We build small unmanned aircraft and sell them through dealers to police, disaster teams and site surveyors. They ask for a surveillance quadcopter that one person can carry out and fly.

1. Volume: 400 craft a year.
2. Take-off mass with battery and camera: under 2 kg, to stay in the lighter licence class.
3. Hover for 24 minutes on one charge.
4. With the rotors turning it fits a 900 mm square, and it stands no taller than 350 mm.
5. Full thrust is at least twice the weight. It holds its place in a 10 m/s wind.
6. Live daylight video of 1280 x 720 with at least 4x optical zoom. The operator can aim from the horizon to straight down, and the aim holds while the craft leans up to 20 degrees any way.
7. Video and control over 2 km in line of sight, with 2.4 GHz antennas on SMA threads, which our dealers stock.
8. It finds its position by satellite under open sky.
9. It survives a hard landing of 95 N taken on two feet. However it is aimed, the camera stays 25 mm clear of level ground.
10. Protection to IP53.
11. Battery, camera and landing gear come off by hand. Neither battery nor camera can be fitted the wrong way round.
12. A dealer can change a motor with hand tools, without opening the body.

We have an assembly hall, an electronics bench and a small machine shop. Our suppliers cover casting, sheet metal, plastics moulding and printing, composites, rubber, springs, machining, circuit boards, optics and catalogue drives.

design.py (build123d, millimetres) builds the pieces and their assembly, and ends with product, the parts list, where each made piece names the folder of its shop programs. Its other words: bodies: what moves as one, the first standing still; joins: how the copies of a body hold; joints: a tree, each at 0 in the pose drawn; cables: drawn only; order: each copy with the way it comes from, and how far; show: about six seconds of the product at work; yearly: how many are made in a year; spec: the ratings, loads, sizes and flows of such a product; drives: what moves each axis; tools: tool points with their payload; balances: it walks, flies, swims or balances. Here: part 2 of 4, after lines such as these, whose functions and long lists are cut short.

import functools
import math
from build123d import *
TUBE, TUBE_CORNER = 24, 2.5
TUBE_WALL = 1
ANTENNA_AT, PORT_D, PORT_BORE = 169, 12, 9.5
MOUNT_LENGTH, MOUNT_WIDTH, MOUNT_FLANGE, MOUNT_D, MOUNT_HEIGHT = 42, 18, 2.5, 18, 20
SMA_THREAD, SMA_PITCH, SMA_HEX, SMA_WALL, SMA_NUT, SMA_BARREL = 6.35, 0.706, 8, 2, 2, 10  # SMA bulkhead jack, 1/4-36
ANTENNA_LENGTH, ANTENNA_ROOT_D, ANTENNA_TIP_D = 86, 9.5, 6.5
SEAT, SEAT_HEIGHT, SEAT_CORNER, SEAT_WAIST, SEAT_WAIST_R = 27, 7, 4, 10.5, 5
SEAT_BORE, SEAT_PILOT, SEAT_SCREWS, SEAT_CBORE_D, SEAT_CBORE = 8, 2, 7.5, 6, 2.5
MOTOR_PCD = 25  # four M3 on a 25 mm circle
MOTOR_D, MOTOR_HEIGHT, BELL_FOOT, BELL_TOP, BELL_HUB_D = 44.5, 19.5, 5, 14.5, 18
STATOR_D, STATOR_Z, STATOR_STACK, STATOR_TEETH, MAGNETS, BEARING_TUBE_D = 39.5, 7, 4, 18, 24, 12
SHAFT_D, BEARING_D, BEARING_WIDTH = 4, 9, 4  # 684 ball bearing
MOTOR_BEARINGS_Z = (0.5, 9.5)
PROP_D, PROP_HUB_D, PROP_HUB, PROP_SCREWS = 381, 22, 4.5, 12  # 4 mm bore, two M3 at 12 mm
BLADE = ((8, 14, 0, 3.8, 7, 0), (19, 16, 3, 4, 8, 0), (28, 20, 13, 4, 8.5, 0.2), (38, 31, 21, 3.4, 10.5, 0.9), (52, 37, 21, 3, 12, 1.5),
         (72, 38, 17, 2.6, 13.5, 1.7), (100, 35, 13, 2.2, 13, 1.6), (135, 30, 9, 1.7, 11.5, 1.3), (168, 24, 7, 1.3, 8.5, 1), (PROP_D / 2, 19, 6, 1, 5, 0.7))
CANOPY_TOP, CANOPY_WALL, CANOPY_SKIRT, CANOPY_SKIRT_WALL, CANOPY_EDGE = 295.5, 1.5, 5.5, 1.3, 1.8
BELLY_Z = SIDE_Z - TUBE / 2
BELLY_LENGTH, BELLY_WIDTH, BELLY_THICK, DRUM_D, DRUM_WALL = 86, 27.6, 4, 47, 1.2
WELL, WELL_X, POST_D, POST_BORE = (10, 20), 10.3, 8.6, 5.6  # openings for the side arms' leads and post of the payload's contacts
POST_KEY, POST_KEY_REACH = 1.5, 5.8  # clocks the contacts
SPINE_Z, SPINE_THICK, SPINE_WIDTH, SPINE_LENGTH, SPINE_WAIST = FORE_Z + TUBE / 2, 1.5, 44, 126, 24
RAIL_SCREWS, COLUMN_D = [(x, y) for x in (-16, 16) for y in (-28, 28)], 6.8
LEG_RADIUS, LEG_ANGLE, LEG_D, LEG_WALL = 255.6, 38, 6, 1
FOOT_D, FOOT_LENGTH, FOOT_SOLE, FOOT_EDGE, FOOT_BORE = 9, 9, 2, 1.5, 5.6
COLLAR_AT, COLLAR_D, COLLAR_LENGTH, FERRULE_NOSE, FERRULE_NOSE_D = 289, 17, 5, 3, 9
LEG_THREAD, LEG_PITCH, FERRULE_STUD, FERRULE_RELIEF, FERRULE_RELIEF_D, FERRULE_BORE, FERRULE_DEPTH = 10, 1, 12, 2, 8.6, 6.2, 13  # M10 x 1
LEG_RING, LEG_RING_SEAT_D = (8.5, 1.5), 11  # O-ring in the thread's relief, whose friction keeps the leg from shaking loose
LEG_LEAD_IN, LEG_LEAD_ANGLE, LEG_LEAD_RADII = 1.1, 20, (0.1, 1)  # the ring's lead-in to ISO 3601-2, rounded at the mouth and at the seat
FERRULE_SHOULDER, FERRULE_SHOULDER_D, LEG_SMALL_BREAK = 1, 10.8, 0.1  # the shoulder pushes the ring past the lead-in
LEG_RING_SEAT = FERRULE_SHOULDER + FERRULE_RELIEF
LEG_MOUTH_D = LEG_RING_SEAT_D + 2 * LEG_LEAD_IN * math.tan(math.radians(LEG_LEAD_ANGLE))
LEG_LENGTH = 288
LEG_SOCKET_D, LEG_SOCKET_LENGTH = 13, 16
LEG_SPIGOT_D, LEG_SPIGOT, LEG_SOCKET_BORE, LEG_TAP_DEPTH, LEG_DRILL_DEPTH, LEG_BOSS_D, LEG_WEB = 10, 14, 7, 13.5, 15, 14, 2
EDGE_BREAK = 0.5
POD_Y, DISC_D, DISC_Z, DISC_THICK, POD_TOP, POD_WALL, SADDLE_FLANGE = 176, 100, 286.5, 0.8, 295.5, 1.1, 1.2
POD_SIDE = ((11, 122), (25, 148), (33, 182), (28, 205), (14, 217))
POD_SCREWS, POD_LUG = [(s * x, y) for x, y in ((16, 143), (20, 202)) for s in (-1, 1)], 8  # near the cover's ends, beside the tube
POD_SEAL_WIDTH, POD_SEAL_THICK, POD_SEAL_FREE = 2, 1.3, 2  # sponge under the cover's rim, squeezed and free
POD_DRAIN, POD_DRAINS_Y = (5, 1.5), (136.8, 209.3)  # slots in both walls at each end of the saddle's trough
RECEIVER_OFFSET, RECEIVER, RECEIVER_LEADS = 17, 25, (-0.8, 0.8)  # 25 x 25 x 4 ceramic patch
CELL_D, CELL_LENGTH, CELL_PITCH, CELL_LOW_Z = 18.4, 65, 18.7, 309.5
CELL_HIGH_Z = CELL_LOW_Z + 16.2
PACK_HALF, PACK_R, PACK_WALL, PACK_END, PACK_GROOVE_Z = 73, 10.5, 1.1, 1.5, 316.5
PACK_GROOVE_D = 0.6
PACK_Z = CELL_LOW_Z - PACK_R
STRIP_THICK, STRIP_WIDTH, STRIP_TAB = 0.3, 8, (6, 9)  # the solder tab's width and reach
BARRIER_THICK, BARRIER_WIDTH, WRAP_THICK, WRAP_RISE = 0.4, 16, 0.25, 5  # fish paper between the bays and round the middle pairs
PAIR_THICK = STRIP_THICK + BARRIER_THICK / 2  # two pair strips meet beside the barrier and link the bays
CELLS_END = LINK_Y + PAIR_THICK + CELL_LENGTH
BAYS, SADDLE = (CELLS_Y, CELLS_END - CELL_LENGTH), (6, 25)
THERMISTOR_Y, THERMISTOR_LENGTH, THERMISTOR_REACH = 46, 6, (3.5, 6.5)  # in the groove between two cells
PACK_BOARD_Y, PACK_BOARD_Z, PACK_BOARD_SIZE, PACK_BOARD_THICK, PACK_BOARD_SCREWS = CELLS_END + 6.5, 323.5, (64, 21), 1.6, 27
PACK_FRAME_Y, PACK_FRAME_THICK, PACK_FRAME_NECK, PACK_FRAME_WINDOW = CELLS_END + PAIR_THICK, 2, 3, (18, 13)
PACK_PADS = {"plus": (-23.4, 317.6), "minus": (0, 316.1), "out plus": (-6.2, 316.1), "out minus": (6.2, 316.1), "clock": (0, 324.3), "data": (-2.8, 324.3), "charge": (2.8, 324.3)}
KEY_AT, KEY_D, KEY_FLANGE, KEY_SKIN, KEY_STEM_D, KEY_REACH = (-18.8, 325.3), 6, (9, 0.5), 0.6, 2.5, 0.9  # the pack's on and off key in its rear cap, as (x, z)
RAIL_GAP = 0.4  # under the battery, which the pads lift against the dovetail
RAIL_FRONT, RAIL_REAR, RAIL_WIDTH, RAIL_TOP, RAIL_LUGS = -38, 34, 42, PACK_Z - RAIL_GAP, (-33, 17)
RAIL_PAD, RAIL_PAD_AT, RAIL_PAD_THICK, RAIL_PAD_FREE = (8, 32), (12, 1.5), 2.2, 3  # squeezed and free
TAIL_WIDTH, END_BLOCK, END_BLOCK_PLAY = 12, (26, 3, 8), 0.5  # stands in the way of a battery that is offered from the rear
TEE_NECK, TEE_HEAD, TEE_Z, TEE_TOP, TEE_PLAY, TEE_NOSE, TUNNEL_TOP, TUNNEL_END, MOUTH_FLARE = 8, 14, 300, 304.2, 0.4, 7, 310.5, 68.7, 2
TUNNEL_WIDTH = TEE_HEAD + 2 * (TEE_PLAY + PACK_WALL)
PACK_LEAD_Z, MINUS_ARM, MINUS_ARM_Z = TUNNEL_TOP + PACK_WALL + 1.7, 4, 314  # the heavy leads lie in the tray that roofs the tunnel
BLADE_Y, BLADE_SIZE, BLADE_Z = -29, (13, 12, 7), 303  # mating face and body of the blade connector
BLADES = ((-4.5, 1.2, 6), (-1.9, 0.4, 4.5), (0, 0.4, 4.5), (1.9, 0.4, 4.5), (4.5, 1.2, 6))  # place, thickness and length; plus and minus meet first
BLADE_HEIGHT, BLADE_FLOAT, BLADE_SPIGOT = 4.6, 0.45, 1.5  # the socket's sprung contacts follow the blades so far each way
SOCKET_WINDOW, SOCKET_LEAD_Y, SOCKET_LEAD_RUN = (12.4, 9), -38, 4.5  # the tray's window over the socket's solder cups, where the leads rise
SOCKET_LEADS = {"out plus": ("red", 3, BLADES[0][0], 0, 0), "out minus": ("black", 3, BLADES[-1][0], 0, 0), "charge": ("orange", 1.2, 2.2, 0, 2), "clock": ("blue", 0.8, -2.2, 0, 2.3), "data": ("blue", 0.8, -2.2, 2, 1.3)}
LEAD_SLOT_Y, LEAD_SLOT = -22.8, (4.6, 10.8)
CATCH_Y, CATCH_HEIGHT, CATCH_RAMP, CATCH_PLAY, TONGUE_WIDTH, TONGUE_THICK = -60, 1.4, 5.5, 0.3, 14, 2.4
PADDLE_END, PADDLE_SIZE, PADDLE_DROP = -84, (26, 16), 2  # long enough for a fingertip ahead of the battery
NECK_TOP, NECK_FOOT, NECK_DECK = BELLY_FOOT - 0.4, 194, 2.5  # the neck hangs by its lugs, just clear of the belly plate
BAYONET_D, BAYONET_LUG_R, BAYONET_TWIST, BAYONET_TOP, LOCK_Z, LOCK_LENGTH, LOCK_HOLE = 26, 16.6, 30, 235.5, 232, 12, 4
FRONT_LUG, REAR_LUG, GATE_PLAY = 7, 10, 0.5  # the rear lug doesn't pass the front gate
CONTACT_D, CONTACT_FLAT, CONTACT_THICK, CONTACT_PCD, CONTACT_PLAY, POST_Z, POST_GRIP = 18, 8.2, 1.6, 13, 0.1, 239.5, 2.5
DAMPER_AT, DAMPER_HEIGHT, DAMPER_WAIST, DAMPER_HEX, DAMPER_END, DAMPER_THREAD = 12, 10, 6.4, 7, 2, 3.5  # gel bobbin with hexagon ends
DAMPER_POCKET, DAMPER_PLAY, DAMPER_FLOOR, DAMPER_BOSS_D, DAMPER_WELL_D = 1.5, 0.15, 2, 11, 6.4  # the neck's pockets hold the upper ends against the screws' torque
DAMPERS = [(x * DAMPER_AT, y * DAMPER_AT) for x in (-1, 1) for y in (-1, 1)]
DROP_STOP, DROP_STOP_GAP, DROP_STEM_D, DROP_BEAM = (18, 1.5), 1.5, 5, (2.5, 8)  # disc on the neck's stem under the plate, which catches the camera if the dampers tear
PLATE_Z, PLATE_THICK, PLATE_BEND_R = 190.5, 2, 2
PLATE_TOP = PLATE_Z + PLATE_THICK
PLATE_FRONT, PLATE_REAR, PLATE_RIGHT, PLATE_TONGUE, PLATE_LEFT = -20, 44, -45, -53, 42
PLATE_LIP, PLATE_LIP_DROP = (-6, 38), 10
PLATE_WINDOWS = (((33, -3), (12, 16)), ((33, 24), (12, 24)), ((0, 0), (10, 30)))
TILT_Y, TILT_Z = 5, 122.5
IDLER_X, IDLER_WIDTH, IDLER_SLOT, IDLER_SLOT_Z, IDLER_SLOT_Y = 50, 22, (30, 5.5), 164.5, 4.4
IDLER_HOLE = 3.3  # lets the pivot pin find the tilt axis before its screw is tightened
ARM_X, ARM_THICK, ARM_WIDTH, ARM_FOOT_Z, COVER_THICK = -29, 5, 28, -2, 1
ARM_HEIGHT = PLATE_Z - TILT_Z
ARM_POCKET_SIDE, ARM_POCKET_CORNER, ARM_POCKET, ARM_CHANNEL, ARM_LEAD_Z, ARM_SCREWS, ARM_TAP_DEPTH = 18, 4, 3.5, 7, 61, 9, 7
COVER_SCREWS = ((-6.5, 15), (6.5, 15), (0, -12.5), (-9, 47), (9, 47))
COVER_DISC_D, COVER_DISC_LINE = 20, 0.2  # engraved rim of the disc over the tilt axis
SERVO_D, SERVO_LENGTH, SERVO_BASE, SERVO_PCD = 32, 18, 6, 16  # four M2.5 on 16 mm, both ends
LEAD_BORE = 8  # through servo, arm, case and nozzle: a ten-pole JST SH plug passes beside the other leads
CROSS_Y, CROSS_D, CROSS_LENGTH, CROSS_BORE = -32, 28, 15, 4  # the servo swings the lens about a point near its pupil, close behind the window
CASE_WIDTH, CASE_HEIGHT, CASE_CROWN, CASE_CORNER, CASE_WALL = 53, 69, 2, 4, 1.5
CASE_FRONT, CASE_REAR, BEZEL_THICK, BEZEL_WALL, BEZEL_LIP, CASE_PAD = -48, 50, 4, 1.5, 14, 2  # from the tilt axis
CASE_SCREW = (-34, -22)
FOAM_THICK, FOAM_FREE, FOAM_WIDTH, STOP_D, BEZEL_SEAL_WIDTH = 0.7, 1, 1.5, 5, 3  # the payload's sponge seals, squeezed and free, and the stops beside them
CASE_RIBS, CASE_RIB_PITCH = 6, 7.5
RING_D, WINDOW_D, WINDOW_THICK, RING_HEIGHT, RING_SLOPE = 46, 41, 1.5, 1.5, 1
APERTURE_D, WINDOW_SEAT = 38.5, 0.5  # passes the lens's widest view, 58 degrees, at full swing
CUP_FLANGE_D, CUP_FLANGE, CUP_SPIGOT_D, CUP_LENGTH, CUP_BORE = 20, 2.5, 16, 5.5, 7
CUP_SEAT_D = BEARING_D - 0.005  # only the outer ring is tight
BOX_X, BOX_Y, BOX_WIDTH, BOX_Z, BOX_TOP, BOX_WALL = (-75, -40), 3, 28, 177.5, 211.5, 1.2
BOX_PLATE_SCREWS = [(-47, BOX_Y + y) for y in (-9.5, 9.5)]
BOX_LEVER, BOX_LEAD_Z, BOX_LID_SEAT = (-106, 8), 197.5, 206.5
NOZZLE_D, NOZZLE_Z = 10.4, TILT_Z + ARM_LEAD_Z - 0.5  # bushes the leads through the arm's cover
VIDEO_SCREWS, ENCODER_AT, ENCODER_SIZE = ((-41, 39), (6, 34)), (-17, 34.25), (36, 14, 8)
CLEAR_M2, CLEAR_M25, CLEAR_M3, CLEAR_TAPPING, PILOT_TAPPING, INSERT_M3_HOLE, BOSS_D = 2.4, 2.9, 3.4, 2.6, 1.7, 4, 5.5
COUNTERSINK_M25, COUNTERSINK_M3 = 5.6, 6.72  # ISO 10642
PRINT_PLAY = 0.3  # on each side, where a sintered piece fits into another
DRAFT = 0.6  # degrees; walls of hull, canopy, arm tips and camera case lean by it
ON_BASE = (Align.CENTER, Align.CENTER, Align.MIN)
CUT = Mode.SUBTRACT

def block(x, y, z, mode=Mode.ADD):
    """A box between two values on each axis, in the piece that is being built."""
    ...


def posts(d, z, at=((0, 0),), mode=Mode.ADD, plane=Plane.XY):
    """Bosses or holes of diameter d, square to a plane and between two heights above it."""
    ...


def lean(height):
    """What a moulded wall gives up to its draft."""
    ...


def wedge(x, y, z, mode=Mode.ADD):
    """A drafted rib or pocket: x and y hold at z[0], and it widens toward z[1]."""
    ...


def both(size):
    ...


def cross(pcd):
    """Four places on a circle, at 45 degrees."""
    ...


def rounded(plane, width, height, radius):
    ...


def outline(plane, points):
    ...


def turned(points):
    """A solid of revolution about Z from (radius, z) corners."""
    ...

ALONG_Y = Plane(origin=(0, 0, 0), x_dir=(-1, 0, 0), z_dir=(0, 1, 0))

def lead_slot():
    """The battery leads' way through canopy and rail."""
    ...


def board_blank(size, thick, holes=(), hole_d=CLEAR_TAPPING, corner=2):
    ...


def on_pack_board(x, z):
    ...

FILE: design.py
def make_antenna_mount():
    """Its origin lies on the tube's face, and +Z points away from the tube."""
    floor = MOUNT_HEIGHT - SMA_NUT - 0.5 - SMA_WALL
    with BuildPart() as part:
        extrude(rounded(Plane.XY, MOUNT_LENGTH, MOUNT_WIDTH + 0.5, 3), MOUNT_FLANGE)
        add(turned([(0, 0), (MOUNT_D / 2, 0), (MOUNT_D / 2, MOUNT_HEIGHT - 3), (MOUNT_D / 2 - 2, MOUNT_HEIGHT), (0, MOUNT_HEIGHT)]))
        posts(PORT_D - 2 * PRINT_PLAY, (-TUBE_WALL, 0))
        posts(PORT_BORE, (-TUBE_WALL, floor - 3), mode=CUT)
        posts(MOUNT_D - 3, (MOUNT_FLANGE, floor - 3), mode=CUT)
        with BuildSketch(Plane.XY.offset(floor - 3)):
            RegularPolygon(SMA_HEX / 2 + 0.2, 6, major_radius=False)
        extrude(amount=3, mode=CUT)
        posts(SMA_THREAD + 0.45, (0, MOUNT_HEIGHT), mode=CUT)
        posts(12, (floor + SMA_WALL, MOUNT_HEIGHT), mode=CUT)
    return part.part


def make_sma_jack():
    with BuildPart() as part:
        with BuildSketch():
            RegularPolygon(SMA_HEX / 2, 6, major_radius=False)
        extrude(amount=-2.5)
        posts(SMA_THREAD, (0, SMA_BARREL))
        posts(3, (-8, 0))
    return part.part


def make_sma_nut():
    with BuildPart() as part:
        with BuildSketch():
            RegularPolygon(SMA_HEX / 2, 6, major_radius=False)
            Circle(SMA_THREAD / 2, mode=CUT)
        extrude(amount=SMA_NUT)
    return part.part


def make_antenna():
    root, tip = ANTENNA_ROOT_D / 2, ANTENNA_TIP_D / 2
    with BuildPart() as part:
        add(turned([(0, 0), (root, 0), (root, 10), (root - 0.3, 11), (root - 0.4, 30), (tip, ANTENNA_LENGTH), (0, ANTENNA_LENGTH)]))
        fillet(part.faces().sort_by(Axis.Z)[-1].edges(), 2.5)
        posts(SMA_THREAD, (0, 7), mode=CUT)
    return part.part


# ---------------------------------------------------------------- rotors
def make_motor_seat():
    with BuildPart() as part:
        with BuildSketch():
            RectangleRounded(SEAT, SEAT, SEAT_CORNER)
            with Locations((0, SEAT_WAIST + SEAT_WAIST_R), (0, -SEAT_WAIST - SEAT_WAIST_R)):
                Circle(SEAT_WAIST_R, mode=CUT)
        extrude(amount=SEAT_HEIGHT)
        posts(SEAT_BORE, (0, SEAT_HEIGHT), mode=CUT)
        posts(CLEAR_M3, (0, SEAT_HEIGHT), cross(MOTOR_PCD), CUT)
        posts(SEAT_CBORE_D, (0, SEAT_CBORE), cross(MOTOR_PCD), CUT)
        posts(3, (0, SEAT_HEIGHT), [(-SEAT_SCREWS, 0), (SEAT_SCREWS, 0)], CUT)
    return part.part


def make_motor_base():
    top = MOTOR_BEARINGS_Z[1] + BEARING_WIDTH
    with BuildPart() as part:
        with BuildSketch():
            Circle(9.5)
            for angle in (45, -45):
                SlotCenterToCenter(MOTOR_PCD, 6, rotation=angle)
        extrude(amount=2.5)
        posts(6, (0, 4), cross(MOTOR_PCD))
        posts(BEARING_TUBE_D + 2, (0, STATOR_Z))
        posts(BEARING_TUBE_D, (0, top))
        posts(BEARING_D - 1.5, (0, top), mode=CUT)
        posts(BEARING_D, (0, MOTOR_BEARINGS_Z[0] + BEARING_WIDTH), mode=CUT)
        posts(BEARING_D, (MOTOR_BEARINGS_Z[1], top), mode=CUT)
        posts(3, (0, 4), cross(MOTOR_PCD), CUT)
    return part.part


def make_motor_stator():
    with BuildPart() as part:
        with BuildSketch(Plane.XY.offset(STATOR_Z)):
            Circle(12.5)
            with PolarLocations(15.5, STATOR_TEETH):
                Rectangle(8, 2)
            with PolarLocations(STATOR_D / 2 - 0.6, STATOR_TEETH):
                Rectangle(0.9, 5)
            Circle(BEARING_TUBE_D / 2, mode=CUT)
        extrude(amount=STATOR_STACK)
        with BuildPart(mode=Mode.PRIVATE) as coil:
            extrude(rounded(Plane.YZ.shift_origin((0, 0, STATOR_Z + STATOR_STACK / 2)), 4.2, STATOR_STACK + 5, 2), 2.9, both=True)
        with PolarLocations(15.6, STATOR_TEETH):
            add(coil.part)
    return part.part


def make_motor_bell():
    r, hub = MOTOR_D / 2, BELL_HUB_D / 2
    seat = MOTOR_BEARINGS_Z[1] + BEARING_WIDTH
    with BuildPart() as part:
        add(turned([(0, -1), (3, -1), (3, -0.4), (2.6, -0.4), (2.6, MOTOR_BEARINGS_Z[0]), (SHAFT_D / 2, MOTOR_BEARINGS_Z[0]), (SHAFT_D / 2, seat), (2.6, seat), (2.6, BELL_TOP - 0.3),
                    (hub, BELL_TOP - 0.3), (hub, BELL_TOP + 1), (r - 1, BELL_TOP - 1), (r - 1, BELL_FOOT), (r, BELL_FOOT), (r, BELL_TOP), (hub, BELL_TOP + 2.7), (hub, MOTOR_HEIGHT),
                    (SHAFT_D / 2, MOTOR_HEIGHT), (SHAFT_D / 2, MOTOR_HEIGHT + 4), (0, MOTOR_HEIGHT + 4)]))
        with BuildSketch(Plane.XY.offset(BELL_FOOT)) as windows:
            Circle(r - 1.8)
            Circle(hub + 1.5, mode=CUT)
            with PolarLocations(r / 2, 6, 30):
                Rectangle(r, 3, mode=CUT)
            fillet(windows.vertices(), 1.5)
        extrude(amount=MOTOR_HEIGHT, mode=CUT)
        with PolarLocations(r - 1.45, MAGNETS):
            block(both(1.3), both(4), (STATOR_Z - 1, STATOR_Z + STATOR_STACK + 1))
        posts(3, (MOTOR_HEIGHT - 4.5, MOTOR_HEIGHT), [(-PROP_SCREWS / 2, 0), (PROP_SCREWS / 2, 0)], CUT)
    return part.part


def make_ring(bore, outside, width=BEARING_WIDTH):
    with BuildPart() as part:
        posts(outside, (0, width))
        posts(bore, (0, width), mode=CUT)
    return part.part


def aerofoil(radius, chord, angle, thick, lead, camber):
    def side(sign):
        points = []
        for t in (0.03, 0.12, 0.3, 0.55, 0.8, 1):
            half = thick * (1.3 * math.sqrt(t) * (1 - t) + 0.04 * t) + 0.1 * t
            points.append(Vector(lead - chord * t, 4 * camber * t * (1 - t) + sign * half).rotate(Axis.Z, angle))
        return points
    upper, lower = side(1), side(-1)
    with BuildSketch(Plane.YZ.offset(radius)) as sketch:
        with BuildLine():
            Spline(*upper[::-1], Vector(lead, 0).rotate(Axis.Z, angle), *lower)
            Line(lower[-1], upper[-1])
        make_face()
    return sketch.sketch


def blade_row(radius):
    """The blade's sizes at any radius, on a curve through the rows of BLADE that never overshoots them."""
    rates = [[(b - a) / (q[0] - p[0]) for a, b in zip(p, q)] for p, q in zip(BLADE, BLADE[1:])]
    slopes = [rates[0], *([2 * a * b / (a + b) if a * b > 0 else 0 for a, b in zip(p, q)] for p, q in zip(rates, rates[1:])), rates[-1]]
    k = max(i for i, row in enumerate(BLADE[:-1]) if row[0] <= radius)
    step = BLADE[k + 1][0] - BLADE[k][0]
    t = (radius - BLADE[k][0]) / step
    return [(1 + 2 * t) * (1 - t) ** 2 * a + t * (1 - t) ** 2 * step * p + t * t * (3 - 2 * t) * b + t * t * (t - 1) * step * q for a, b, p, q in zip(BLADE[k], BLADE[k + 1], slopes[k], slopes[k + 1])]


@functools.cache
def make_propeller_ccw():
    root, sections = BLADE[0][0], 22
    with BuildPart() as part:
        blade = loft([aerofoil(*blade_row(root + (PROP_D / 2 - root) * k / sections)) for k in range(sections + 1)])
        add(blade.rotate(Axis.Z, 180))
        posts(PROP_HUB_D, both(PROP_HUB))
        posts(SHAFT_D, both(PROP_HUB), mode=CUT)
        posts(3.2, both(PROP_HUB), [(-PROP_SCREWS / 2, 0), (PROP_SCREWS / 2, 0)], CUT)
    return part.part


def make_propeller_cw():
    return mirror(make_propeller_ccw(), Plane.XZ)


# ---------------------------------------------------------------- legs
def make_leg():
    return make_ring(LEG_D - 2 * LEG_WALL, LEG_D, LEG_LENGTH)


def make_foot():
    with BuildPart() as part:
        posts(FOOT_D, (0, FOOT_LENGTH))
        fillet(part.faces().sort_by(Axis.Z)[0].edges(), FOOT_EDGE)
        chamfer(part.faces().sort_by(Axis.Z)[-1].edges(), 1)
        posts(FOOT_BORE, (FOOT_SOLE, FOOT_LENGTH), mode=CUT)
    return part.part


def ferrule_profile():
    """(radius, z) from the stud's end to the nose; z = 0 is the collar's bearing face."""
    stud, collar, c = LEG_THREAD / 2, COLLAR_D / 2, EDGE_BREAK
    relief, shoulder, b = FERRULE_RELIEF_D / 2, FERRULE_SHOULDER_D / 2, LEG_SMALL_BREAK
    return [(stud - 0.8, FERRULE_STUD), (stud, FERRULE_STUD - 0.8), (stud, LEG_RING_SEAT), (relief, LEG_RING_SEAT), (relief, FERRULE_SHOULDER),
            (shoulder - b, FERRULE_SHOULDER), (shoulder, FERRULE_SHOULDER - b), (shoulder, 0),
            (collar - c, 0), (collar, -c), (collar, c - COLLAR_LENGTH), (collar - c, -COLLAR_LENGTH), (FERRULE_NOSE_D / 2 + FERRULE_NOSE / 2, -COLLAR_LENGTH),
            (FERRULE_NOSE_D / 2, -COLLAR_LENGTH - FERRULE_NOSE)]


def make_ferrule():
    nose = -COLLAR_LENGTH - FERRULE_NOSE
    with BuildPart() as part:
        add(turned([(0, FERRULE_STUD), *ferrule_profile(), (0, nose)]))
        posts(FERRULE_BORE, (nose, nose + FERRULE_DEPTH), mode=CUT)
        posts(LEG_D - 2 * LEG_WALL, (nose, FERRULE_STUD), mode=CUT)
    return part.part


def make_leg_socket():
    r, spigot, end, c, b = LEG_SOCKET_D / 2, LEG_SPIGOT_D / 2, LEG_SOCKET_LENGTH + LEG_SPIGOT, EDGE_BREAK, LEG_SMALL_BREAK
    with BuildPart() as part:
        add(turned([(0, 0), (r - b, 0), (r, b), (r, LEG_SOCKET_LENGTH), (spigot, LEG_SOCKET_LENGTH), (spigot, end - c), (spigot - c, end), (0, end)]))
        posts(LEG_SOCKET_BORE, (0, end), mode=CUT)
        posts(LEG_THREAD - LEG_PITCH, (0, LEG_DRILL_DEPTH), mode=CUT)
        posts(LEG_THREAD, (0, LEG_TAP_DEPTH), mode=CUT)
        posts(LEG_RING_SEAT_D, (0, LEG_RING_SEAT), mode=CUT)
        Cone(LEG_MOUTH_D / 2, LEG_RING_SEAT_D / 2, LEG_LEAD_IN, align=ON_BASE, mode=CUT)
        for d, radius in zip((LEG_MOUTH_D, LEG_RING_SEAT_D), LEG_LEAD_RADII):
            rims = part.edges().filter_by(GeomType.CIRCLE).filter_by(lambda edge: math.isclose(edge.radius, d / 2, abs_tol=0.01))
            fillet(rims.sort_by(Axis.Z)[0], radius)
    return part.part


# ---------------------------------------------------------------- satellite pod
def pod_plan(z, inset=0):
    with BuildSketch(Plane.XY.offset(z)) as sketch:
        with BuildLine():
            for s in (-1, 1):
                side = [(s * x, y) for x, y in POD_SIDE]
                arc = ThreePointArc(*side[:3])
                for end in side[3:]:
                    arc = TangentArc(arc @ 1, end, tangent=arc % 1)
            for x, y in (POD_SIDE[0], POD_SIDE[-1]):
                Line((-x, y), (x, y))
        make_face()
        if inset:
            offset(amount=-inset, kind=Kind.INTERSECTION)
    return sketch.sketch


def make_pod_cover():
    foot = DISC_Z + DISC_THICK
    rim = foot + POD_SEAL_THICK
    with BuildPart() as part:
        extrude(pod_plan(rim), POD_TOP - rim, dir=(0, 0, 1))
        chamfer(part.faces().sort_by(Axis.Z)[-1].edges(), 0.8)
        extrude(pod_plan(rim, POD_WALL + 0.2), POD_TOP - POD_WALL - rim, dir=(0, 0, 1), mode=CUT)
        posts(BOSS_D, (foot, POD_TOP - POD_WALL), POD_SCREWS)  # they stand on the disc and set the gasket's squeeze
        for x, y in POD_SCREWS:  # webs from the bosses to the wall
            with BuildPart():
                block((x, 2 * x), [y + side for side in both(POD_WALL)], (rim + POD_SEAL_THICK, POD_TOP - POD_WALL))
                extrude(pod_plan(rim, POD_WALL / 2), POD_TOP - rim, dir=(0, 0, 1), mode=Mode.INTERSECT)
        posts(PILOT_TAPPING, (foot, foot + 6), POD_SCREWS, CUT)
    return part.part


def make_pod_gasket():
    with BuildPart() as part:
        extrude(pod_plan(0), POD_SEAL_FREE, dir=(0, 0, 1))
        extrude(pod_plan(0, POD_SEAL_WIDTH), POD_SEAL_FREE, dir=(0, 0, 1), mode=CUT)
    return part.part


def make_ground_disc():
    with BuildPart() as part:
        with BuildSketch():
            Circle(DISC_D / 2)
            with Locations((0, -POD_Y)):  # a tongue carries the gasket round the cover's nose
                add(pod_plan(0))
            Circle(4, mode=CUT)
            with Locations(*[(x, y - POD_Y) for x, y in POD_SCREWS]):
                Circle(CLEAR_TAPPING / 2, mode=CUT)
        extrude(amount=DISC_THICK)
    return part.part


def make_pod_saddle():
    front, rear, width, floor = POD_SIDE[0][1], POD_SIDE[-1][1] - 4, 2 * POD_SIDE[0][0], SPINE_Z + POD_WALL
    with BuildPart() as part:
        block(both(width), (front, rear), (SPINE_Z, DISC_Z))
        for s in (-1, 1):  # cheeks that straddle the tube at the nose
            extrude(outline(Plane.XZ.offset(-front), [(s * x, z) for x, z in ((width / 2 - 1, DISC_Z), (width / 2 + 1, DISC_Z), (TUBE / 2 + 2.5, SPINE_Z), (TUBE / 2 + 2.5, SPINE_Z - 2), (TUBE / 2 + PRINT_PLAY, SPINE_Z - 2),
                                                                        (TUBE / 2 + PRINT_PLAY, SPINE_Z), (width / 2 - 1, SPINE_Z))]), 12, dir=(0, 1, 0))
        for x, y in POD_SCREWS[1::2]:  # lugs of the screws
            extrude(rounded(Plane((0, y, DISC_Z)), 2 * x + POD_LUG, POD_LUG, 3), -SADDLE_FLANGE)
        block(both(width - 2.4), (POD_Y - DISC_D / 2 + 3, rear - 1.2), (floor, DISC_Z), CUT)
        for y in POD_DRAINS_Y:
            block(both(width), [y + side for side in both(POD_DRAIN[0])], (floor, floor + POD_DRAIN[1]), CUT)
        posts(PORT_D - 2 * PRINT_PLAY, (SPINE_Z - TUBE_WALL, SPINE_Z), [(0, POD_Y)])
        posts(PORT_BORE, (SPINE_Z - TUBE_WALL, DISC_Z), [(0, POD_Y)], CUT)
        posts(CLEAR_TAPPING, (SPINE_Z, DISC_Z), POD_SCREWS, CUT)
    return part.part


def make_port_potting():  # seals the pod's port round the receivers' leads
    with BuildPart() as part:
        posts(PORT_BORE, (-TUBE_WALL, POD_WALL))
        posts(1.2, both(TUBE), [(x, 0) for x in RECEIVER_LEADS], CUT)
    return part.part


def make_receiver():
    with BuildPart() as part:
        block(both(20), both(20), (0, 1.8))
        block(both(RECEIVER + 1), both(RECEIVER + 1), (1.8, 2.6))
        extrude(rounded(Plane.XY.offset(2.6), RECEIVER, RECEIVER, 2), 4)
    return part.part


# ---------------------------------------------------------------- battery
PAIRS = {"right": ((-1.5 * CELL_PITCH, CELL_HIGH_Z), (-CELL_PITCH, CELL_LOW_Z)), "middle": ((-CELL_PITCH / 2, CELL_HIGH_Z), (CELL_PITCH / 2, CELL_HIGH_Z)),
         "left": ((1.5 * CELL_PITCH, CELL_HIGH_Z), (CELL_PITCH, CELL_LOW_Z))}


def pack_section(y, radius):
    with BuildSketch(ALONG_Y.offset(y)) as sketch:
        Polygon(PAIRS["right"][1], PAIRS["left"][1], PAIRS["left"][0], PAIRS["right"][0], align=None)
        offset(amount=radius)
    return sketch.sketch


def mirrored(plane, half):
    """An outline that is the same on both sides of its plane's Y axis."""
    return outline(plane, half + [(-x, z) for x, z in half[::-1]])


def tunnel_section(y, flare=0):
    """The battery's way for dovetail and plug; only the slanted flanks touch."""
    neck, side = TEE_NECK / 2 + TEE_PLAY, TEE_HEAD / 2 + TEE_PLAY
    flank = [(x + flare, TEE_Z + x - TEE_NECK / 2 - flare / 2) for x in (neck, side)]
    return mirrored(ALONG_Y.offset(y), [(neck + flare, RAIL_TOP), *flank, (side + flare, TUNNEL_TOP)])


def make_battery_case():
    end, socket, stop = PACK_HALF - PACK_END, BLADE_Y - BLADE_SIZE[1], BLADE_Y - TEE_NOSE
    flank = PAIRS["left"][1][0] + (PACK_GROOVE_Z - CELL_LOW_Z) * math.tan(math.radians(30)) + PACK_R / math.cos(math.radians(30))
    roof, pocket = TUNNEL_TOP + PACK_WALL, TUNNEL_WIDTH / 2 - PACK_WALL
    with BuildPart() as part:
        extrude(pack_section(-PACK_HALF, PACK_R), PACK_HALF + end, dir=(0, 1, 0))
        fillet(part.faces().sort_by(Axis.Y)[0].edges(), 1)
        extrude(pack_section(-end, PACK_R - PACK_WALL), 2 * end, dir=(0, 1, 0), mode=CUT)
        posts(PACK_GROOVE_D, (-end, end), [(-flank, PACK_GROOVE_Z), (flank, PACK_GROOVE_Z)], CUT, ALONG_Y)  # seam line along each flank and across the nose
        posts(PACK_GROOVE_D, both(2 * flank - 3), [(-PACK_HALF, PACK_GROOVE_Z)], CUT, Plane.YZ)
        for bay in BAYS:  # saddles on which the middle cells are bonded
            along, top = [bay + CELL_LENGTH / 2 + y for y in both(SADDLE[1])], CELL_HIGH_Z + PACK_R - PACK_WALL
            for x, _ in PAIRS["middle"]:
                block([x + side for side in both(SADDLE[0])], along, (top - 1, top))
            posts(CELL_D + 0.2, along, PAIRS["middle"], CUT, ALONG_Y)
        block(both(TUNNEL_WIDTH), (socket - PACK_WALL, end), (PACK_Z, TUNNEL_TOP))  # tunnel, open on top for the wired socket
        extrude(tunnel_section(stop), PACK_HALF - stop, dir=(0, 1, 0), mode=CUT)
        block(both(2 * pocket), (socket, BLADE_Y), (BLADE_Z, TUNNEL_TOP), CUT)
        for s in (-1, 1):
            ends = [(TUNNEL_WIDTH / 2 - 0.5, socket), (BLADE_SIZE[0] / 2, socket), (BLADE_SIZE[0] / 2, BLADE_Y - 3), (TUNNEL_WIDTH / 2 - 0.5, BLADE_Y)]
            extrude(outline(Plane.XY.offset(BLADE_Z + 3), [(s * x, y) for x, y in ends]), 1, dir=(0, 0, 1))  # crush rib that centres the socket
        block(both(TUNNEL_WIDTH + 2 * (MOUTH_FLARE + PRINT_PLAY)), (TUNNEL_END, end), (RAIL_TOP, roof), CUT)  # the cap brings the tunnel's mouth
        block(both(12), (CATCH_Y - CATCH_RAMP - 2, CATCH_Y + 4), (PACK_Z, PACK_Z + CATCH_HEIGHT + CATCH_PLAY + PACK_WALL))  # pocket of the catch
        block(both(TEE_NECK + 2 * TEE_PLAY), (CATCH_Y - CATCH_RAMP - CATCH_PLAY, CATCH_Y + CATCH_PLAY), (PACK_Z, PACK_Z + CATCH_HEIGHT + CATCH_PLAY), CUT)
    return part.part


def make_battery_cap():
    end, lip, throat = PACK_HALF - PACK_END, 2.5, TUNNEL_END + 0.2
    with BuildPart() as part:
        extrude(pack_section(end, PACK_R), PACK_END, dir=(0, 1, 0))
        fillet(part.faces().sort_by(Axis.Y)[-1].edges(), 1)
        extrude(pack_section(end, PACK_R - PACK_WALL - PRINT_PLAY), lip, dir=(0, -1, 0))
        extrude(pack_section(end, PACK_R - 2 * PACK_WALL - PRINT_PLAY), lip, dir=(0, -1, 0), mode=CUT)
        block(both(TUNNEL_WIDTH + 2 * MOUTH_FLARE), (throat, end), (PACK_Z, TUNNEL_TOP + PACK_WALL))  # flared mouth
        loft([tunnel_section(throat, 0.2), tunnel_section(PACK_HALF, MOUTH_FLARE + 0.2)], ruled=True, mode=CUT)
        posts(KEY_D + 0.2, (end, PACK_HALF), [(-KEY_AT[0], KEY_AT[1])], CUT, ALONG_Y)
    return part.part


def make_power_key():
    """Its flange seals on the inside of the cap, at z = 0; its skin lets the stem press the pack board's switch."""
    head, (flange, thick), stem = KEY_D / 2, KEY_FLANGE, KEY_STEM_D / 2
    return turned([(0, PACK_END), (head, PACK_END), (head, 0), (flange / 2, 0), (flange / 2, -thick), (head - KEY_SKIN, -thick), (head - KEY_SKIN, PACK_END - KEY_SKIN),
                   (stem, PACK_END - KEY_SKIN), (stem, -KEY_REACH), (0, -KEY_REACH)])


def socket_window():
    """The way of the socket's leads through the tray."""
    start = BLADE_Y - BLADE_SIZE[1] + 1
    with BuildPart() as part:
        block(both(SOCKET_WINDOW[0]), (start, start + SOCKET_WINDOW[1]), (BLADE_Z + BLADE_SIZE[2], TUNNEL_TOP + PACK_WALL))
    return part.part

def make_lead_tray():
    """Carries the socket and its leads under the cells, so that the pack is wired and tested in the open. In the case it roofs the tunnel."""
    socket, roof, wraps = BLADE_Y - BLADE_SIZE[1], TUNNEL_TOP + PACK_WALL, CELL_HIGH_Z - CELL_D / 2 - WRAP_THICK
    lane = TUNNEL_WIDTH - 2 * PACK_WALL
    with BuildPart() as part:
        block(both(TUNNEL_WIDTH), (socket - PACK_WALL, TUNNEL_END), (TUNNEL_TOP, roof))
        block(both(TUNNEL_WIDTH), (socket - PACK_WALL, CELLS_END), (roof, wraps))  # sides, which are bonded to the cell wraps
        block(both(lane), (socket - PACK_WALL, CELLS_END), (roof, wraps), CUT)
        block(both(lane - 2 * PRINT_PLAY), (socket, BLADE_Y - CATCH_PLAY), (BLADE_Z + BLADE_SIZE[2], TUNNEL_TOP))  # seat of the socket
        add(socket_window(), mode=CUT)
    return part.part


def socket_lead(name):
    """Where a lead leaves the socket, and where it has risen to its run."""
    _, _, x, back, rise = SOCKET_LEADS[name]
    return (x, SOCKET_LEAD_Y + back, BLADE_Z + BLADE_SIZE[2]), (x, SOCKET_LEAD_Y + back + SOCKET_LEAD_RUN, PACK_LEAD_Z + rise)


def make_socket_potting():  # seals the tray's window and grips the leads at their solder joints
    with BuildPart() as part:
        add(socket_window())
        for name, (_, d, *_) in SOCKET_LEADS.items():
            root, run = map(Vector, socket_lead(name))
            posts(d, (-d, 2 * SOCKET_LEAD_RUN), mode=CUT, plane=Plane(root, z_dir=run - root))
    return part.part


def make_pack_frame():
    """Holds the pack board off the cells' ends, so that it is screwed and soldered from the rear."""
    screws, height = [(x, 0) for x in both(2 * PACK_BOARD_SCREWS)], PACK_BOARD_Y - PACK_FRAME_Y
    width, depth = PACK_BOARD_SIZE
    with BuildPart() as part:
        with BuildSketch():
            RectangleRounded(width, depth, 4)
            with Locations((0, -depth / 2)):  # the leads in the tray
                RectangleRounded(PACK_FRAME_WINDOW[0], 2 * PACK_FRAME_WINDOW[1], 1.5, mode=CUT)
            with Locations((-CELL_PITCH, depth / 2), (CELL_PITCH, depth / 2), (-width / 2 + 3, -depth / 2)):  # the taps and the thermistor's leads
                RectangleRounded(7, 10, 1.5, mode=CUT)
            with Locations(on_pack_board(*PACK_PADS["plus"])):
                Circle(2, mode=CUT)
        extrude(amount=PACK_FRAME_THICK)
        block((-PACK_BOARD_SCREWS, -PACK_FRAME_WINDOW[0] / 2 - 1), (0, 4), (STRIP_THICK - PAIR_THICK, 0))  # land for the thinner bridge strip
        block(both(PACK_FRAME_WINDOW[0] + 8), (PACK_FRAME_WINDOW[1] - depth / 2, depth / 2), (0, PACK_FRAME_NECK))  # thicker over the window
        posts(BOSS_D, (0, height), screws)
        posts(PILOT_TAPPING, (0.7, height), screws, CUT)
    return part.part


def make_cell():
    r = CELL_D / 2
    return turned([(0, 0), (r - 0.4, 0), (r, 0.5), (r, CELL_LENGTH - 1.7), (r - 0.4, CELL_LENGTH - 1.2), (3.3, CELL_LENGTH - 1.2), (3.3, CELL_LENGTH), (0, CELL_LENGTH)])


def make_pair_strip():
    with BuildPart() as part:
        with BuildSketch():
            SlotCenterToCenter(CELL_PITCH, STRIP_WIDTH)
            Rectangle(*STRIP_TAB, align=(Align.CENTER, Align.MIN))
        extrude(amount=PAIR_THICK)
    return part.part


def two_pairs(width):
    """Covers the middle pair and an outer one; the origin lies between the middle cells."""
    (x, high), (low_x, low) = PAIRS["left"]
    with BuildSketch() as sketch:
        SlotCenterPoint((x - CELL_PITCH, 0), (x, 0), width)
        SlotCenterPoint(((x + low_x) / 2, (low - high) / 2), (x, 0), width)
    return sketch.sketch


def make_bridge_strip():
    with BuildPart() as part:
        extrude(two_pairs(STRIP_WIDTH), STRIP_THICK)
    return part.part


def make_minus_strip():
    """Joins the right pair, and reaches to the minus lead at its origin."""
    high, low = [Vector(x, z - MINUS_ARM_Z) for x, z in PAIRS["right"]]
    with BuildPart() as part:
        with BuildSketch():
            SlotCenterPoint((high + low) / 2, high, STRIP_WIDTH)
            SlotCenterPoint((low.X / 2, 0), (0, 0), MINUS_ARM)
        extrude(amount=PAIR_THICK)
    return part.part


def make_bay_barrier():
    with BuildPart() as part:
        with BuildSketch():
            add(two_pairs(BARRIER_WIDTH))
            with Locations((CELL_PITCH, BARRIER_WIDTH / 2)):  # notch for a tap
                SlotOverall(5, 3, rotation=90, mode=CUT)
        extrude(amount=BARRIER_THICK)
    return part.part


def make_cell_wrap():
    """Parts a middle pair from the outer cells and from the leads."""
    with BuildPart() as part:
        with BuildSketch(ALONG_Y):
            SlotCenterToCenter(CELL_PITCH, CELL_D + 2 * WRAP_THICK)
            SlotCenterToCenter(CELL_PITCH, CELL_D, mode=CUT)
            with Locations((0, WRAP_RISE)):
                Rectangle(3 * CELL_PITCH, CELL_D, align=(Align.CENTER, Align.MIN), mode=CUT)
        extrude(amount=CELL_LENGTH)
    return part.part


def make_thermistor():  # the bead with the heat-conducting silicone round it
    with BuildPart() as part:
        block(both(CELL_PITCH / 2), THERMISTOR_REACH, (0, THERMISTOR_LENGTH))
        posts(CELL_D, (0, THERMISTOR_LENGTH), [(x, 0) for x in both(CELL_PITCH)], CUT)
    return part.part


def make_battery_rail():
    plug_rear, block_y = BLADE_Y + BLADE_SIZE[1], PACK_HALF + END_BLOCK_PLAY
    barb, knee, paddle = PACK_Z + CATCH_HEIGHT, CATCH_Y - CATCH_RAMP, RAIL_TOP - PADDLE_DROP
    crest = [(RAIL_FRONT, RAIL_TOP), (knee, RAIL_TOP), (knee - 4, paddle)]
    neck, head, nose_top = TEE_NECK / 2, TEE_HEAD / 2, BLADE_Z - RAIL_GAP - 0.1
    with BuildPart() as part:
        extrude(rounded(Plane((0, (RAIL_FRONT + RAIL_REAR) / 2, CANOPY_TOP)), RAIL_WIDTH, RAIL_REAR - RAIL_FRONT, 4), RAIL_TOP - CANOPY_TOP)
        for y in RAIL_LUGS:  # lugs that steady the battery's flanks
            for s in (-1, 1):
                extrude(outline(Plane.XZ.offset(-y), [(s * x, z) for x, z in ((16, CANOPY_TOP), (27, CANOPY_TOP), (27, PACK_Z + 2.2), (26.2, PACK_Z + 2.2), (22, RAIL_TOP), (16, RAIL_TOP))]), 5, both=True)
        # dovetail; its tapered nose runs under the socket and is the battery's stop
        foot = [(neck, RAIL_TOP), (neck, TEE_Z)]
        extrude(mirrored(ALONG_Y.offset(BLADE_Y), [*foot, (head, TEE_Z + head - neck), (head, TEE_TOP)]), RAIL_REAR - 2 - BLADE_Y, dir=(0, 1, 0))
        tip = [(x - MOUTH_FLARE, z) for x, z in (*foot, (neck + EDGE_BREAK, nose_top - 1))]
        loft([mirrored(ALONG_Y.offset(BLADE_Y - TEE_NOSE), tip), mirrored(ALONG_Y.offset(BLADE_Y), [*foot, (neck + nose_top - TEE_Z, nose_top)])], ruled=True)
        block(both(TEE_HEAD), (BLADE_Y, plug_rear), (BLADE_Z, TUNNEL_TOP), CUT)  # seat of the blade plug
        add(lead_slot(), mode=CUT)
        for x in both(2 * RAIL_PAD_AT[0]):  # pockets of the pads
            extrude(rounded(Plane((x, RAIL_PAD_AT[1], PACK_Z - RAIL_PAD_THICK)), *[side + 2 * PRINT_PLAY for side in RAIL_PAD], 1), RAIL_PAD_THICK, mode=CUT)
        block(both(TAIL_WIDTH), (RAIL_REAR, block_y), (CANOPY_TOP, RAIL_TOP))
        extrude(rounded(Plane((0, block_y + END_BLOCK[1] / 2, CANOPY_TOP)), *END_BLOCK[:2], 1), PACK_Z + END_BLOCK[2] - CANOPY_TOP)
        # sprung tongue with its barb and thumb paddle; pressed down, the paddle stops on the canopy
        extrude(outline(Plane.YZ, crest + [(y, z - TONGUE_THICK) for y, z in crest[::-1]]), TONGUE_WIDTH / 2, both=True)
        extrude(rounded(Plane((0, PADDLE_END + PADDLE_SIZE[1] / 2, paddle)), *PADDLE_SIZE, 7.5), -TONGUE_THICK)
        extrude(outline(Plane.YZ, [(CATCH_Y, RAIL_TOP), (CATCH_Y, barb), (CATCH_Y - 1.2, barb), (knee, RAIL_TOP)]), TEE_NECK / 2 - 0.4, both=True)
        with Locations(*[(x, y, RAIL_TOP - 0.1) for x, y in RAIL_SCREWS]):
            CounterSinkHole(CLEAR_M3 / 2, COUNTERSINK_M3 / 2, counter_sink_angle=90)
        posts(COUNTERSINK_M3, (RAIL_TOP - 0.1, RAIL_TOP), RAIL_SCREWS, CUT)
    return part.part


def make_rail_pad():
    return board_blank(RAIL_PAD, RAIL_PAD_FREE, corner=1)


def make_blade_plug():
    width, length, height = BLADE_SIZE
    with BuildPart() as part:
        block(both(width), (0, length), (0, height))
        extrude(rounded(Plane((0, LEAD_SLOT_Y - BLADE_Y, 0)), *[side - 2 * CONTACT_PLAY for side in LEAD_SLOT], 1), -BLADE_SPIGOT)  # locates it in the rail's slot
        for x, thick, reach in BLADES:
            pointed = [(thick / 2, 0), (thick / 2, 1 - reach), (0.1, -reach)]
            extrude(mirrored(Plane((x, 0, height / 2)), pointed), BLADE_HEIGHT / 2, both=True)
    return part.part


def make_blade_socket():
    width, length, height = BLADE_SIZE
    face, slot = -CATCH_PLAY, BLADE_HEIGHT / 2 + BLADE_FLOAT
    with BuildPart() as part:
        block(both(width), (-length, face), (0, height))
        for x, thick, reach in BLADES:
            side = thick / 2 + BLADE_FLOAT
            extrude(mirrored(Plane((x, 0, height / 2)), [(side + 0.2, face), (side, face - 0.6), (side, -reach - EDGE_BREAK)]), slot, both=True, mode=CUT)
    return part.part


# ---------------------------------------------------------------- payload
def pads_plan(z, play=0):
    """The disc of the payload's pads, with the flat that clocks it."""
    with BuildSketch(Plane.XY.offset(z)) as sketch:
        Circle(CONTACT_D / 2 + play)
        with Locations((0, -CONTACT_FLAT - play)):
            Rectangle(CONTACT_D, CONTACT_D, align=(Align.CENTER, Align.MAX), mode=CUT)
    return sketch.sketch


def make_payload_pads():
    with BuildPart() as part:
        extrude(pads_plan(0), CONTACT_THICK)
    return part.part


def make_neck():
    damper_top, spigot = PLATE_TOP + DAMPER_HEIGHT, BAYONET_D - 2 * PRINT_PLAY
    lug, mouth, seat, stem_end = (BELLY_Z, BELLY_Z + 3.5), damper_top - DAMPER_POCKET, damper_top + DAMPER_FLOOR, PLATE_Z - DROP_STOP_GAP
    with BuildPart() as part:
        posts(DRUM_D, (NECK_FOOT, NECK_TOP))
        posts(DRUM_D - 2 * DRUM_WALL, (NECK_FOOT, NECK_TOP - NECK_DECK), mode=CUT)
        add(turned([(0, NECK_TOP), (spigot / 2, NECK_TOP), (spigot / 2, BAYONET_TOP - 1), (spigot / 2 - 1, BAYONET_TOP), (0, BAYONET_TOP)]))  # bayonet
        block(both(FRONT_LUG), (-BAYONET_LUG_R, 0), lug)
        block(both(REAR_LUG), (0, BAYONET_LUG_R), (lug[0], BAYONET_TOP))
        posts(LOCK_HOLE, (spigot / 2, DRUM_D), [(0, LOCK_Z)], CUT, ALONG_Y)
        posts(spigot - 5, (NECK_FOOT, BAYONET_TOP - CONTACT_THICK - 1.5), mode=CUT)
        posts(CONTACT_D - 4, (NECK_FOOT, BAYONET_TOP), mode=CUT)
        extrude(pads_plan(BAYONET_TOP, CONTACT_PLAY), -CONTACT_THICK, mode=CUT)
        posts(DAMPER_BOSS_D, (mouth, seat), DAMPERS)  # bosses of the dampers, with wells for their screws
        posts(DAMPER_WELL_D + 2, (seat, NECK_TOP), DAMPERS)
        with PolarLocations(0, 4, 45):
            block((math.hypot(DAMPER_AT, DAMPER_AT), DRUM_D / 2 - 0.5), both(2), (mouth, NECK_TOP - NECK_DECK))
        with Locations(Rot(0, 0, 45)):  # beam and stem of the drop stop
            block(both(2 * math.hypot(DAMPER_AT, DAMPER_AT)), both(DROP_BEAM[0]), (damper_top, damper_top + DROP_BEAM[1]))
        posts(DROP_STEM_D, (stem_end, damper_top + DROP_BEAM[1]))
        posts(PILOT_TAPPING, (stem_end, stem_end + 6.5), mode=CUT)
        with BuildSketch(Plane.XY.offset(mouth)) as pockets, Locations(*DAMPERS):
            RegularPolygon(DAMPER_HEX / 2 + DAMPER_PLAY, 6, major_radius=False)
        extrude(amount=DAMPER_POCKET, mode=CUT)
        extrude(pockets.sketch.moved(Pos(0, 0, 0.3)), -0.3, taper=-45, mode=CUT)  # lead-in
        posts(CLEAR_M3, (damper_top, seat), DAMPERS, CUT)
        posts(DAMPER_WELL_D, (seat, NECK_TOP), DAMPERS, CUT)
        block((-DRUM_D, 0), (-1, 6), (NECK_FOOT, BOX_LEAD_Z + 2.5), CUT)  # notch for the payload's lead
    return part.part


def make_damper():
    with BuildPart() as part:
        posts(DAMPER_WAIST, (0, DAMPER_HEIGHT))
        with BuildSketch(Plane.XY, Plane.XY.offset(DAMPER_HEIGHT - DAMPER_END)):
            RegularPolygon(DAMPER_HEX / 2, 6, major_radius=False)
        extrude(amount=DAMPER_END)
        posts(3, (0, DAMPER_THREAD), mode=CUT)
        posts(3, (DAMPER_HEIGHT - DAMPER_THREAD, DAMPER_HEIGHT), mode=CUT)
    return part.part


def make_drop_stop():
    return make_ring(CLEAR_TAPPING, *DROP_STOP)


def make_contact_block():
    """Its keyed bore fits over the hull's post."""
    bore = (POST_Z - BAYONET_TOP, POST_Z - BAYONET_TOP + POST_GRIP)
    with BuildPart() as part:
        posts(CONTACT_D - 2, (1, bore[1]))
        posts(POST_D + 2 * CONTACT_PLAY, bore, mode=CUT)
        block(both(POST_KEY + 2 * CONTACT_PLAY), (-POST_KEY_REACH - PRINT_PLAY, 0), bore, CUT)
        with PolarLocations(CONTACT_PCD / 2, 10):
            posts(1, (0, 1))
    return part.part


def gimbal_plate_plan():
    """The flat top of the gimbal plate, up to where its two bends begin."""
    bend, front, rear = IDLER_X - PLATE_BEND_R, BOX_Y - BOX_WIDTH / 2, BOX_Y + BOX_WIDTH / 2
    return [(PLATE_TONGUE, front), (PLATE_RIGHT + 6, front), (PLATE_RIGHT + 15, PLATE_FRONT), (PLATE_LEFT, PLATE_FRONT), (bend, TILT_Y - IDLER_WIDTH / 2), (bend, TILT_Y + IDLER_WIDTH / 2),
            (PLATE_LEFT, PLATE_REAR - 4), (PLATE_LEFT - 4, PLATE_REAR), (PLATE_RIGHT, PLATE_REAR), (PLATE_RIGHT, rear), (PLATE_TONGUE, rear)]


def gimbal_plate_holes():
    arm = [(ARM_X - ARM_THICK / 2, TILT_Y + y) for y in (-ARM_SCREWS, ARM_SCREWS)]
    return (CLEAR_M3, DAMPERS), (CLEAR_M25, arm), (CLEAR_TAPPING, BOX_PLATE_SCREWS)


def bent_flange(plane, start, way, top, radius, thick, foot):
    """Section of a right-angle bend that leaves a level sheet at start, runs on in the direction way and goes down to foot."""
    centre = top - thick - radius
    with BuildSketch(plane) as sketch:
        with Locations((start, centre)):
            Circle(radius + thick)
            Circle(radius, mode=CUT)
            Rectangle(2 * thick + radius, 2 * thick + radius, align=(Align.MIN if way > 0 else Align.MAX, Align.MIN), mode=Mode.INTERSECT)
        with Locations((start + way * (radius + thick / 2), (centre + foot) / 2)):
            Rectangle(thick, centre - foot)
    return sketch.sketch


def make_gimbal_plate():
    idler = Plane.YZ.offset(IDLER_X)
    with BuildPart() as part:
        with BuildSketch(Plane.XY.offset(PLATE_Z)):
            Polygon(*gimbal_plate_plan(), align=None)
            for at, size in PLATE_WINDOWS:
                with Locations(at):
                    RectangleRounded(*size, 3, mode=CUT)
        extrude(amount=PLATE_THICK)
        for d, places in gimbal_plate_holes():
            posts(d, (PLATE_Z, PLATE_TOP), places, CUT)
        posts(2, (PLATE_Z, PLATE_TOP), VIDEO_SCREWS, CUT)
        extrude(bent_flange(Plane.YZ.offset(PLATE_LIP[0]), PLATE_FRONT, -1, PLATE_TOP, PLATE_BEND_R, PLATE_THICK, PLATE_TOP - PLATE_LIP_DROP), PLATE_LIP[1] - PLATE_LIP[0], dir=(1, 0, 0))
        extrude(bent_flange(Plane.XZ.offset(-TILT_Y), IDLER_X - PLATE_BEND_R, 1, PLATE_TOP, PLATE_BEND_R, PLATE_THICK, TILT_Z), IDLER_WIDTH / 2, both=True)
        posts(IDLER_WIDTH, (0, PLATE_THICK), [(TILT_Y, TILT_Z)], plane=idler)
        posts(IDLER_HOLE, (0, PLATE_THICK), [(TILT_Y, TILT_Z)], CUT, idler)
        with BuildSketch(idler):
            with Locations((TILT_Y - IDLER_SLOT_Y, IDLER_SLOT_Z), (TILT_Y + IDLER_SLOT_Y, IDLER_SLOT_Z)):
                SlotOverall(*IDLER_SLOT, rotation=90)
        extrude(amount=PLATE_THICK, dir=(1, 0, 0), mode=CUT)
    return part.part


def motor_arm_plan():
    """The tilt axis passes through the origin, and Y points up to the gimbal plate."""
    with BuildSketch() as sketch:
        with Locations((0, ARM_FOOT_Z)):
            Circle(ARM_WIDTH / 2)
            Rectangle(ARM_WIDTH, ARM_HEIGHT - ARM_FOOT_Z, align=(Align.CENTER, Align.MIN))
    return sketch.sketch


def make_motor_arm():
    with BuildPart() as part:
        extrude(motor_arm_plan(), ARM_THICK, dir=(0, 0, 1))
        with BuildSketch(Plane.XY.offset(ARM_THICK)):  # room for the motor's screws and channel for the leads
            RectangleRounded(ARM_POCKET_SIDE, ARM_POCKET_SIDE, ARM_POCKET_CORNER)
            SlotCenterPoint((0, ARM_LEAD_Z / 2), (0, ARM_LEAD_Z), ARM_CHANNEL)
        extrude(amount=-ARM_POCKET, mode=CUT)
        posts(LEAD_BORE, (0, ARM_THICK), mode=CUT)
        posts(CLEAR_M25, (0, ARM_THICK), cross(SERVO_PCD), CUT)
        posts(2, (0, ARM_THICK), COVER_SCREWS, CUT)
        top = [(x, ARM_THICK / 2) for x in (-ARM_SCREWS, ARM_SCREWS)]
        posts(2.5, (ARM_HEIGHT - ARM_TAP_DEPTH, ARM_HEIGHT), top, CUT, ALONG_Y)
        posts(2.05, (ARM_HEIGHT - ARM_TAP_DEPTH - 2, ARM_HEIGHT), top, CUT, ALONG_Y)
    return part.part


def make_arm_cover():
    with BuildPart() as part:
        extrude(motor_arm_plan(), COVER_THICK, dir=(0, 0, 1))
        posts(CLEAR_M2, (0, COVER_THICK), COVER_SCREWS, CUT)
        posts(NOZZLE_D + 0.8, (0, COVER_THICK), [(0, NOZZLE_Z - TILT_Z)], CUT)
        with BuildSketch(Plane.XY.offset(COVER_THICK)):
            Circle((COVER_DISC_D + COVER_DISC_LINE) / 2)
            Circle((COVER_DISC_D - COVER_DISC_LINE) / 2, mode=CUT)
        extrude(amount=-0.3, mode=CUT)
    return part.part


def make_servo_stator(d=SERVO_D, length=SERVO_LENGTH, bore=LEAD_BORE):
    with BuildPart() as part:
        posts(d, (0, SERVO_BASE))
        chamfer(part.edges().filter_by(GeomType.CIRCLE), EDGE_BREAK)
        posts(d - 4, (SERVO_BASE, length - 6))
        posts(bore + 3, (SERVO_BASE - 1, length), mode=CUT)
        posts(bore, (0, length), mode=CUT)
        posts(2.5, (0, 4.5), cross(SERVO_PCD), CUT)
    return part.part


def make_servo_rotor(d=SERVO_D, length=SERVO_LENGTH, bore=LEAD_BORE):
    with BuildPart() as part:
        posts(d, (SERVO_BASE + 0.5, length))
        chamfer(part.edges().filter_by(GeomType.CIRCLE), EDGE_BREAK)
        posts(d - 3.4, (SERVO_BASE, length - 5.5), mode=CUT)
        posts(bore + 2.94, (SERVO_BASE - 0.95, length))
        posts(bore, (0, length), mode=CUT)
        posts(2.5, (length - 4.5, length), cross(SERVO_PCD), CUT)
    return part.part


def case_section(y, inset=0):
    """Across the camera, with its crowned roof; the origin is where the tilt axis meets the case's middle."""
    x, z = CASE_WIDTH / 2 - inset, CASE_HEIGHT / 2 - inset
    with BuildSketch(ALONG_Y.offset(y)) as sketch:
        with BuildLine():
            Polyline((x, z), (x, -z), (-x, -z), (-x, z))
            ThreePointArc((-x, z), (0, z + CASE_CROWN), (x, z))
        make_face()
        fillet(sketch.vertices(), max(CASE_CORNER - inset, 1))
    return sketch.sketch


@functools.cache
def case_body(wall):
    """The camera case's outside, or with a wall its inside; it narrows rearward."""
    front, rear = CASE_FRONT + BEZEL_THICK, CASE_REAR - CASE_PAD * wall / CASE_WALL
    with BuildPart() as part:
        loft([case_section(y, wall + lean(y - front)) for y in (front, rear)], ruled=True)
        fillet(part.faces().sort_by(Axis.Y)[-1].edges(), 1.5 - wall / 2)
    return part.part


# The cross servo stands on the case's floor, and leans with its draft.
CASE_FLOOR = Pos(0, CROSS_Y, CASE_WALL - CASE_HEIGHT / 2 + lean(CROSS_Y - CASE_FRONT - BEZEL_THICK)) * Rot(DRAFT, 0, 0)


def make_camera_case():
    with BuildPart() as part:
        add(case_moulding())
        posts(CLEAR_M25, both(4 * CASE_WALL), cross(SERVO_PCD), CUT, Plane(CASE_FLOOR))
    return part.part


def case_moulding():
    front, side, rib_end = CASE_FRONT + BEZEL_THICK, CASE_WIDTH / 2, CASE_REAR - 3
    with BuildPart() as part:
        add(case_body(0))
        for k in range(CASE_RIBS):  # ribs along the roof
            x = (k - (CASE_RIBS - 1) / 2) * CASE_RIB_PITCH
            roof = CASE_HEIGHT / 2 + CASE_CROWN * (1 - (x / side) ** 2) - lean(rib_end - front)
            with BuildPart(mode=Mode.PRIVATE) as rib:
                wedge((x - 1.6, x + 1.6), (roof - 0.3, roof + 0.7), (-rib_end, -front))
            add(rib.part.rotate(Axis.X, 90))
        for s, d in ((-1, SERVO_D - 2), (1, CUP_FLANGE_D + 2)):  # flat seats of the tilt motor and the bearing cup
            posts(d, (s * (side - 1), s * side), plane=Plane.YZ)
            posts(6, (s * (side - 1), s * side), [CASE_SCREW], plane=Plane.YZ)
        add(case_body(CASE_WALL), mode=CUT)
        posts(CLEAR_M25, (-side, 0), cross(SERVO_PCD), CUT, Plane.YZ)
        posts(LEAD_BORE, (-side, 0), mode=CUT, plane=Plane.YZ)
        posts(CUP_SPIGOT_D + 0.2, (0, side), mode=CUT, plane=Plane.YZ)
        posts(CLEAR_TAPPING, both(CASE_WIDTH), [CASE_SCREW], CUT, Plane.YZ)
    return part.part


def make_bezel():
    back, inner = CASE_FRONT + BEZEL_THICK, CASE_WIDTH / 2 - CASE_WALL - 0.2
    lip, seal_end = CASE_WALL + FOAM_THICK, back + BEZEL_SEAL_WIDTH + EDGE_BREAK
    with BuildPart() as part:
        extrude(case_section(CASE_FRONT), BEZEL_THICK, dir=(0, 1, 0))
        fillet(part.faces().sort_by(Axis.Y)[0].edges(), 2)
        extrude(case_section(back, lip), seal_end - back, dir=(0, 1, 0))
        extrude(case_section(CASE_FRONT + BEZEL_WALL, lip + BOX_WALL), BEZEL_LIP, dir=(0, 1, 0), mode=CUT)
        for s in (-1, 1):  # lugs for the side screws
            for face, start in ((CASE_WIDTH / 2 - lip, CASE_FRONT + BEZEL_WALL), (inner, seal_end)):
                block((s * face, s * (inner - 5.5)), (start, back + BEZEL_LIP - 2), (CASE_SCREW[1] - 3, CASE_SCREW[1] + 3))
        posts(PILOT_TAPPING, both(CASE_WIDTH), [CASE_SCREW], CUT, Plane.YZ)
        add(turned([(0, 0), (RING_D / 2, 0), (RING_D / 2 - RING_SLOPE, RING_HEIGHT), (0, RING_HEIGHT)]).moved(Plane.XZ.offset(-CASE_FRONT).location))
        posts(WINDOW_D + 2 * PRINT_PLAY, (CASE_FRONT - RING_HEIGHT, CASE_FRONT + WINDOW_SEAT), mode=CUT, plane=ALONG_Y)
        posts(APERTURE_D, (CASE_FRONT, CASE_FRONT + BEZEL_WALL), mode=CUT, plane=ALONG_Y)
    return part.part


def make_bezel_seal():
    start, lip = CASE_FRONT + BEZEL_THICK + 0.2, CASE_WALL + FOAM_THICK
    with BuildPart() as part:
        extrude(case_section(start, lip - FOAM_FREE), BEZEL_SEAL_WIDTH, dir=(0, 1, 0))
        extrude(case_section(start, lip), BEZEL_SEAL_WIDTH, dir=(0, 1, 0), mode=CUT)
    return part.part


def make_bearing_cup():
    """z = 0 is the outer face, with the bearing's seat."""
    flange, spigot, c = CUP_FLANGE_D / 2, CUP_SPIGOT_D / 2, 0.3
    return turned([(CUP_SEAT_D / 2 + c, 0), (flange - c, 0), (flange, -c), (flange, -CUP_FLANGE), (spigot, -CUP_FLANGE), (spigot, c - CUP_LENGTH), (spigot - c, -CUP_LENGTH),
                   (CUP_BORE / 2, -CUP_LENGTH), (CUP_BORE / 2, -BEARING_WIDTH), (CUP_SEAT_D / 2, -BEARING_WIDTH), (CUP_SEAT_D / 2, -c)])
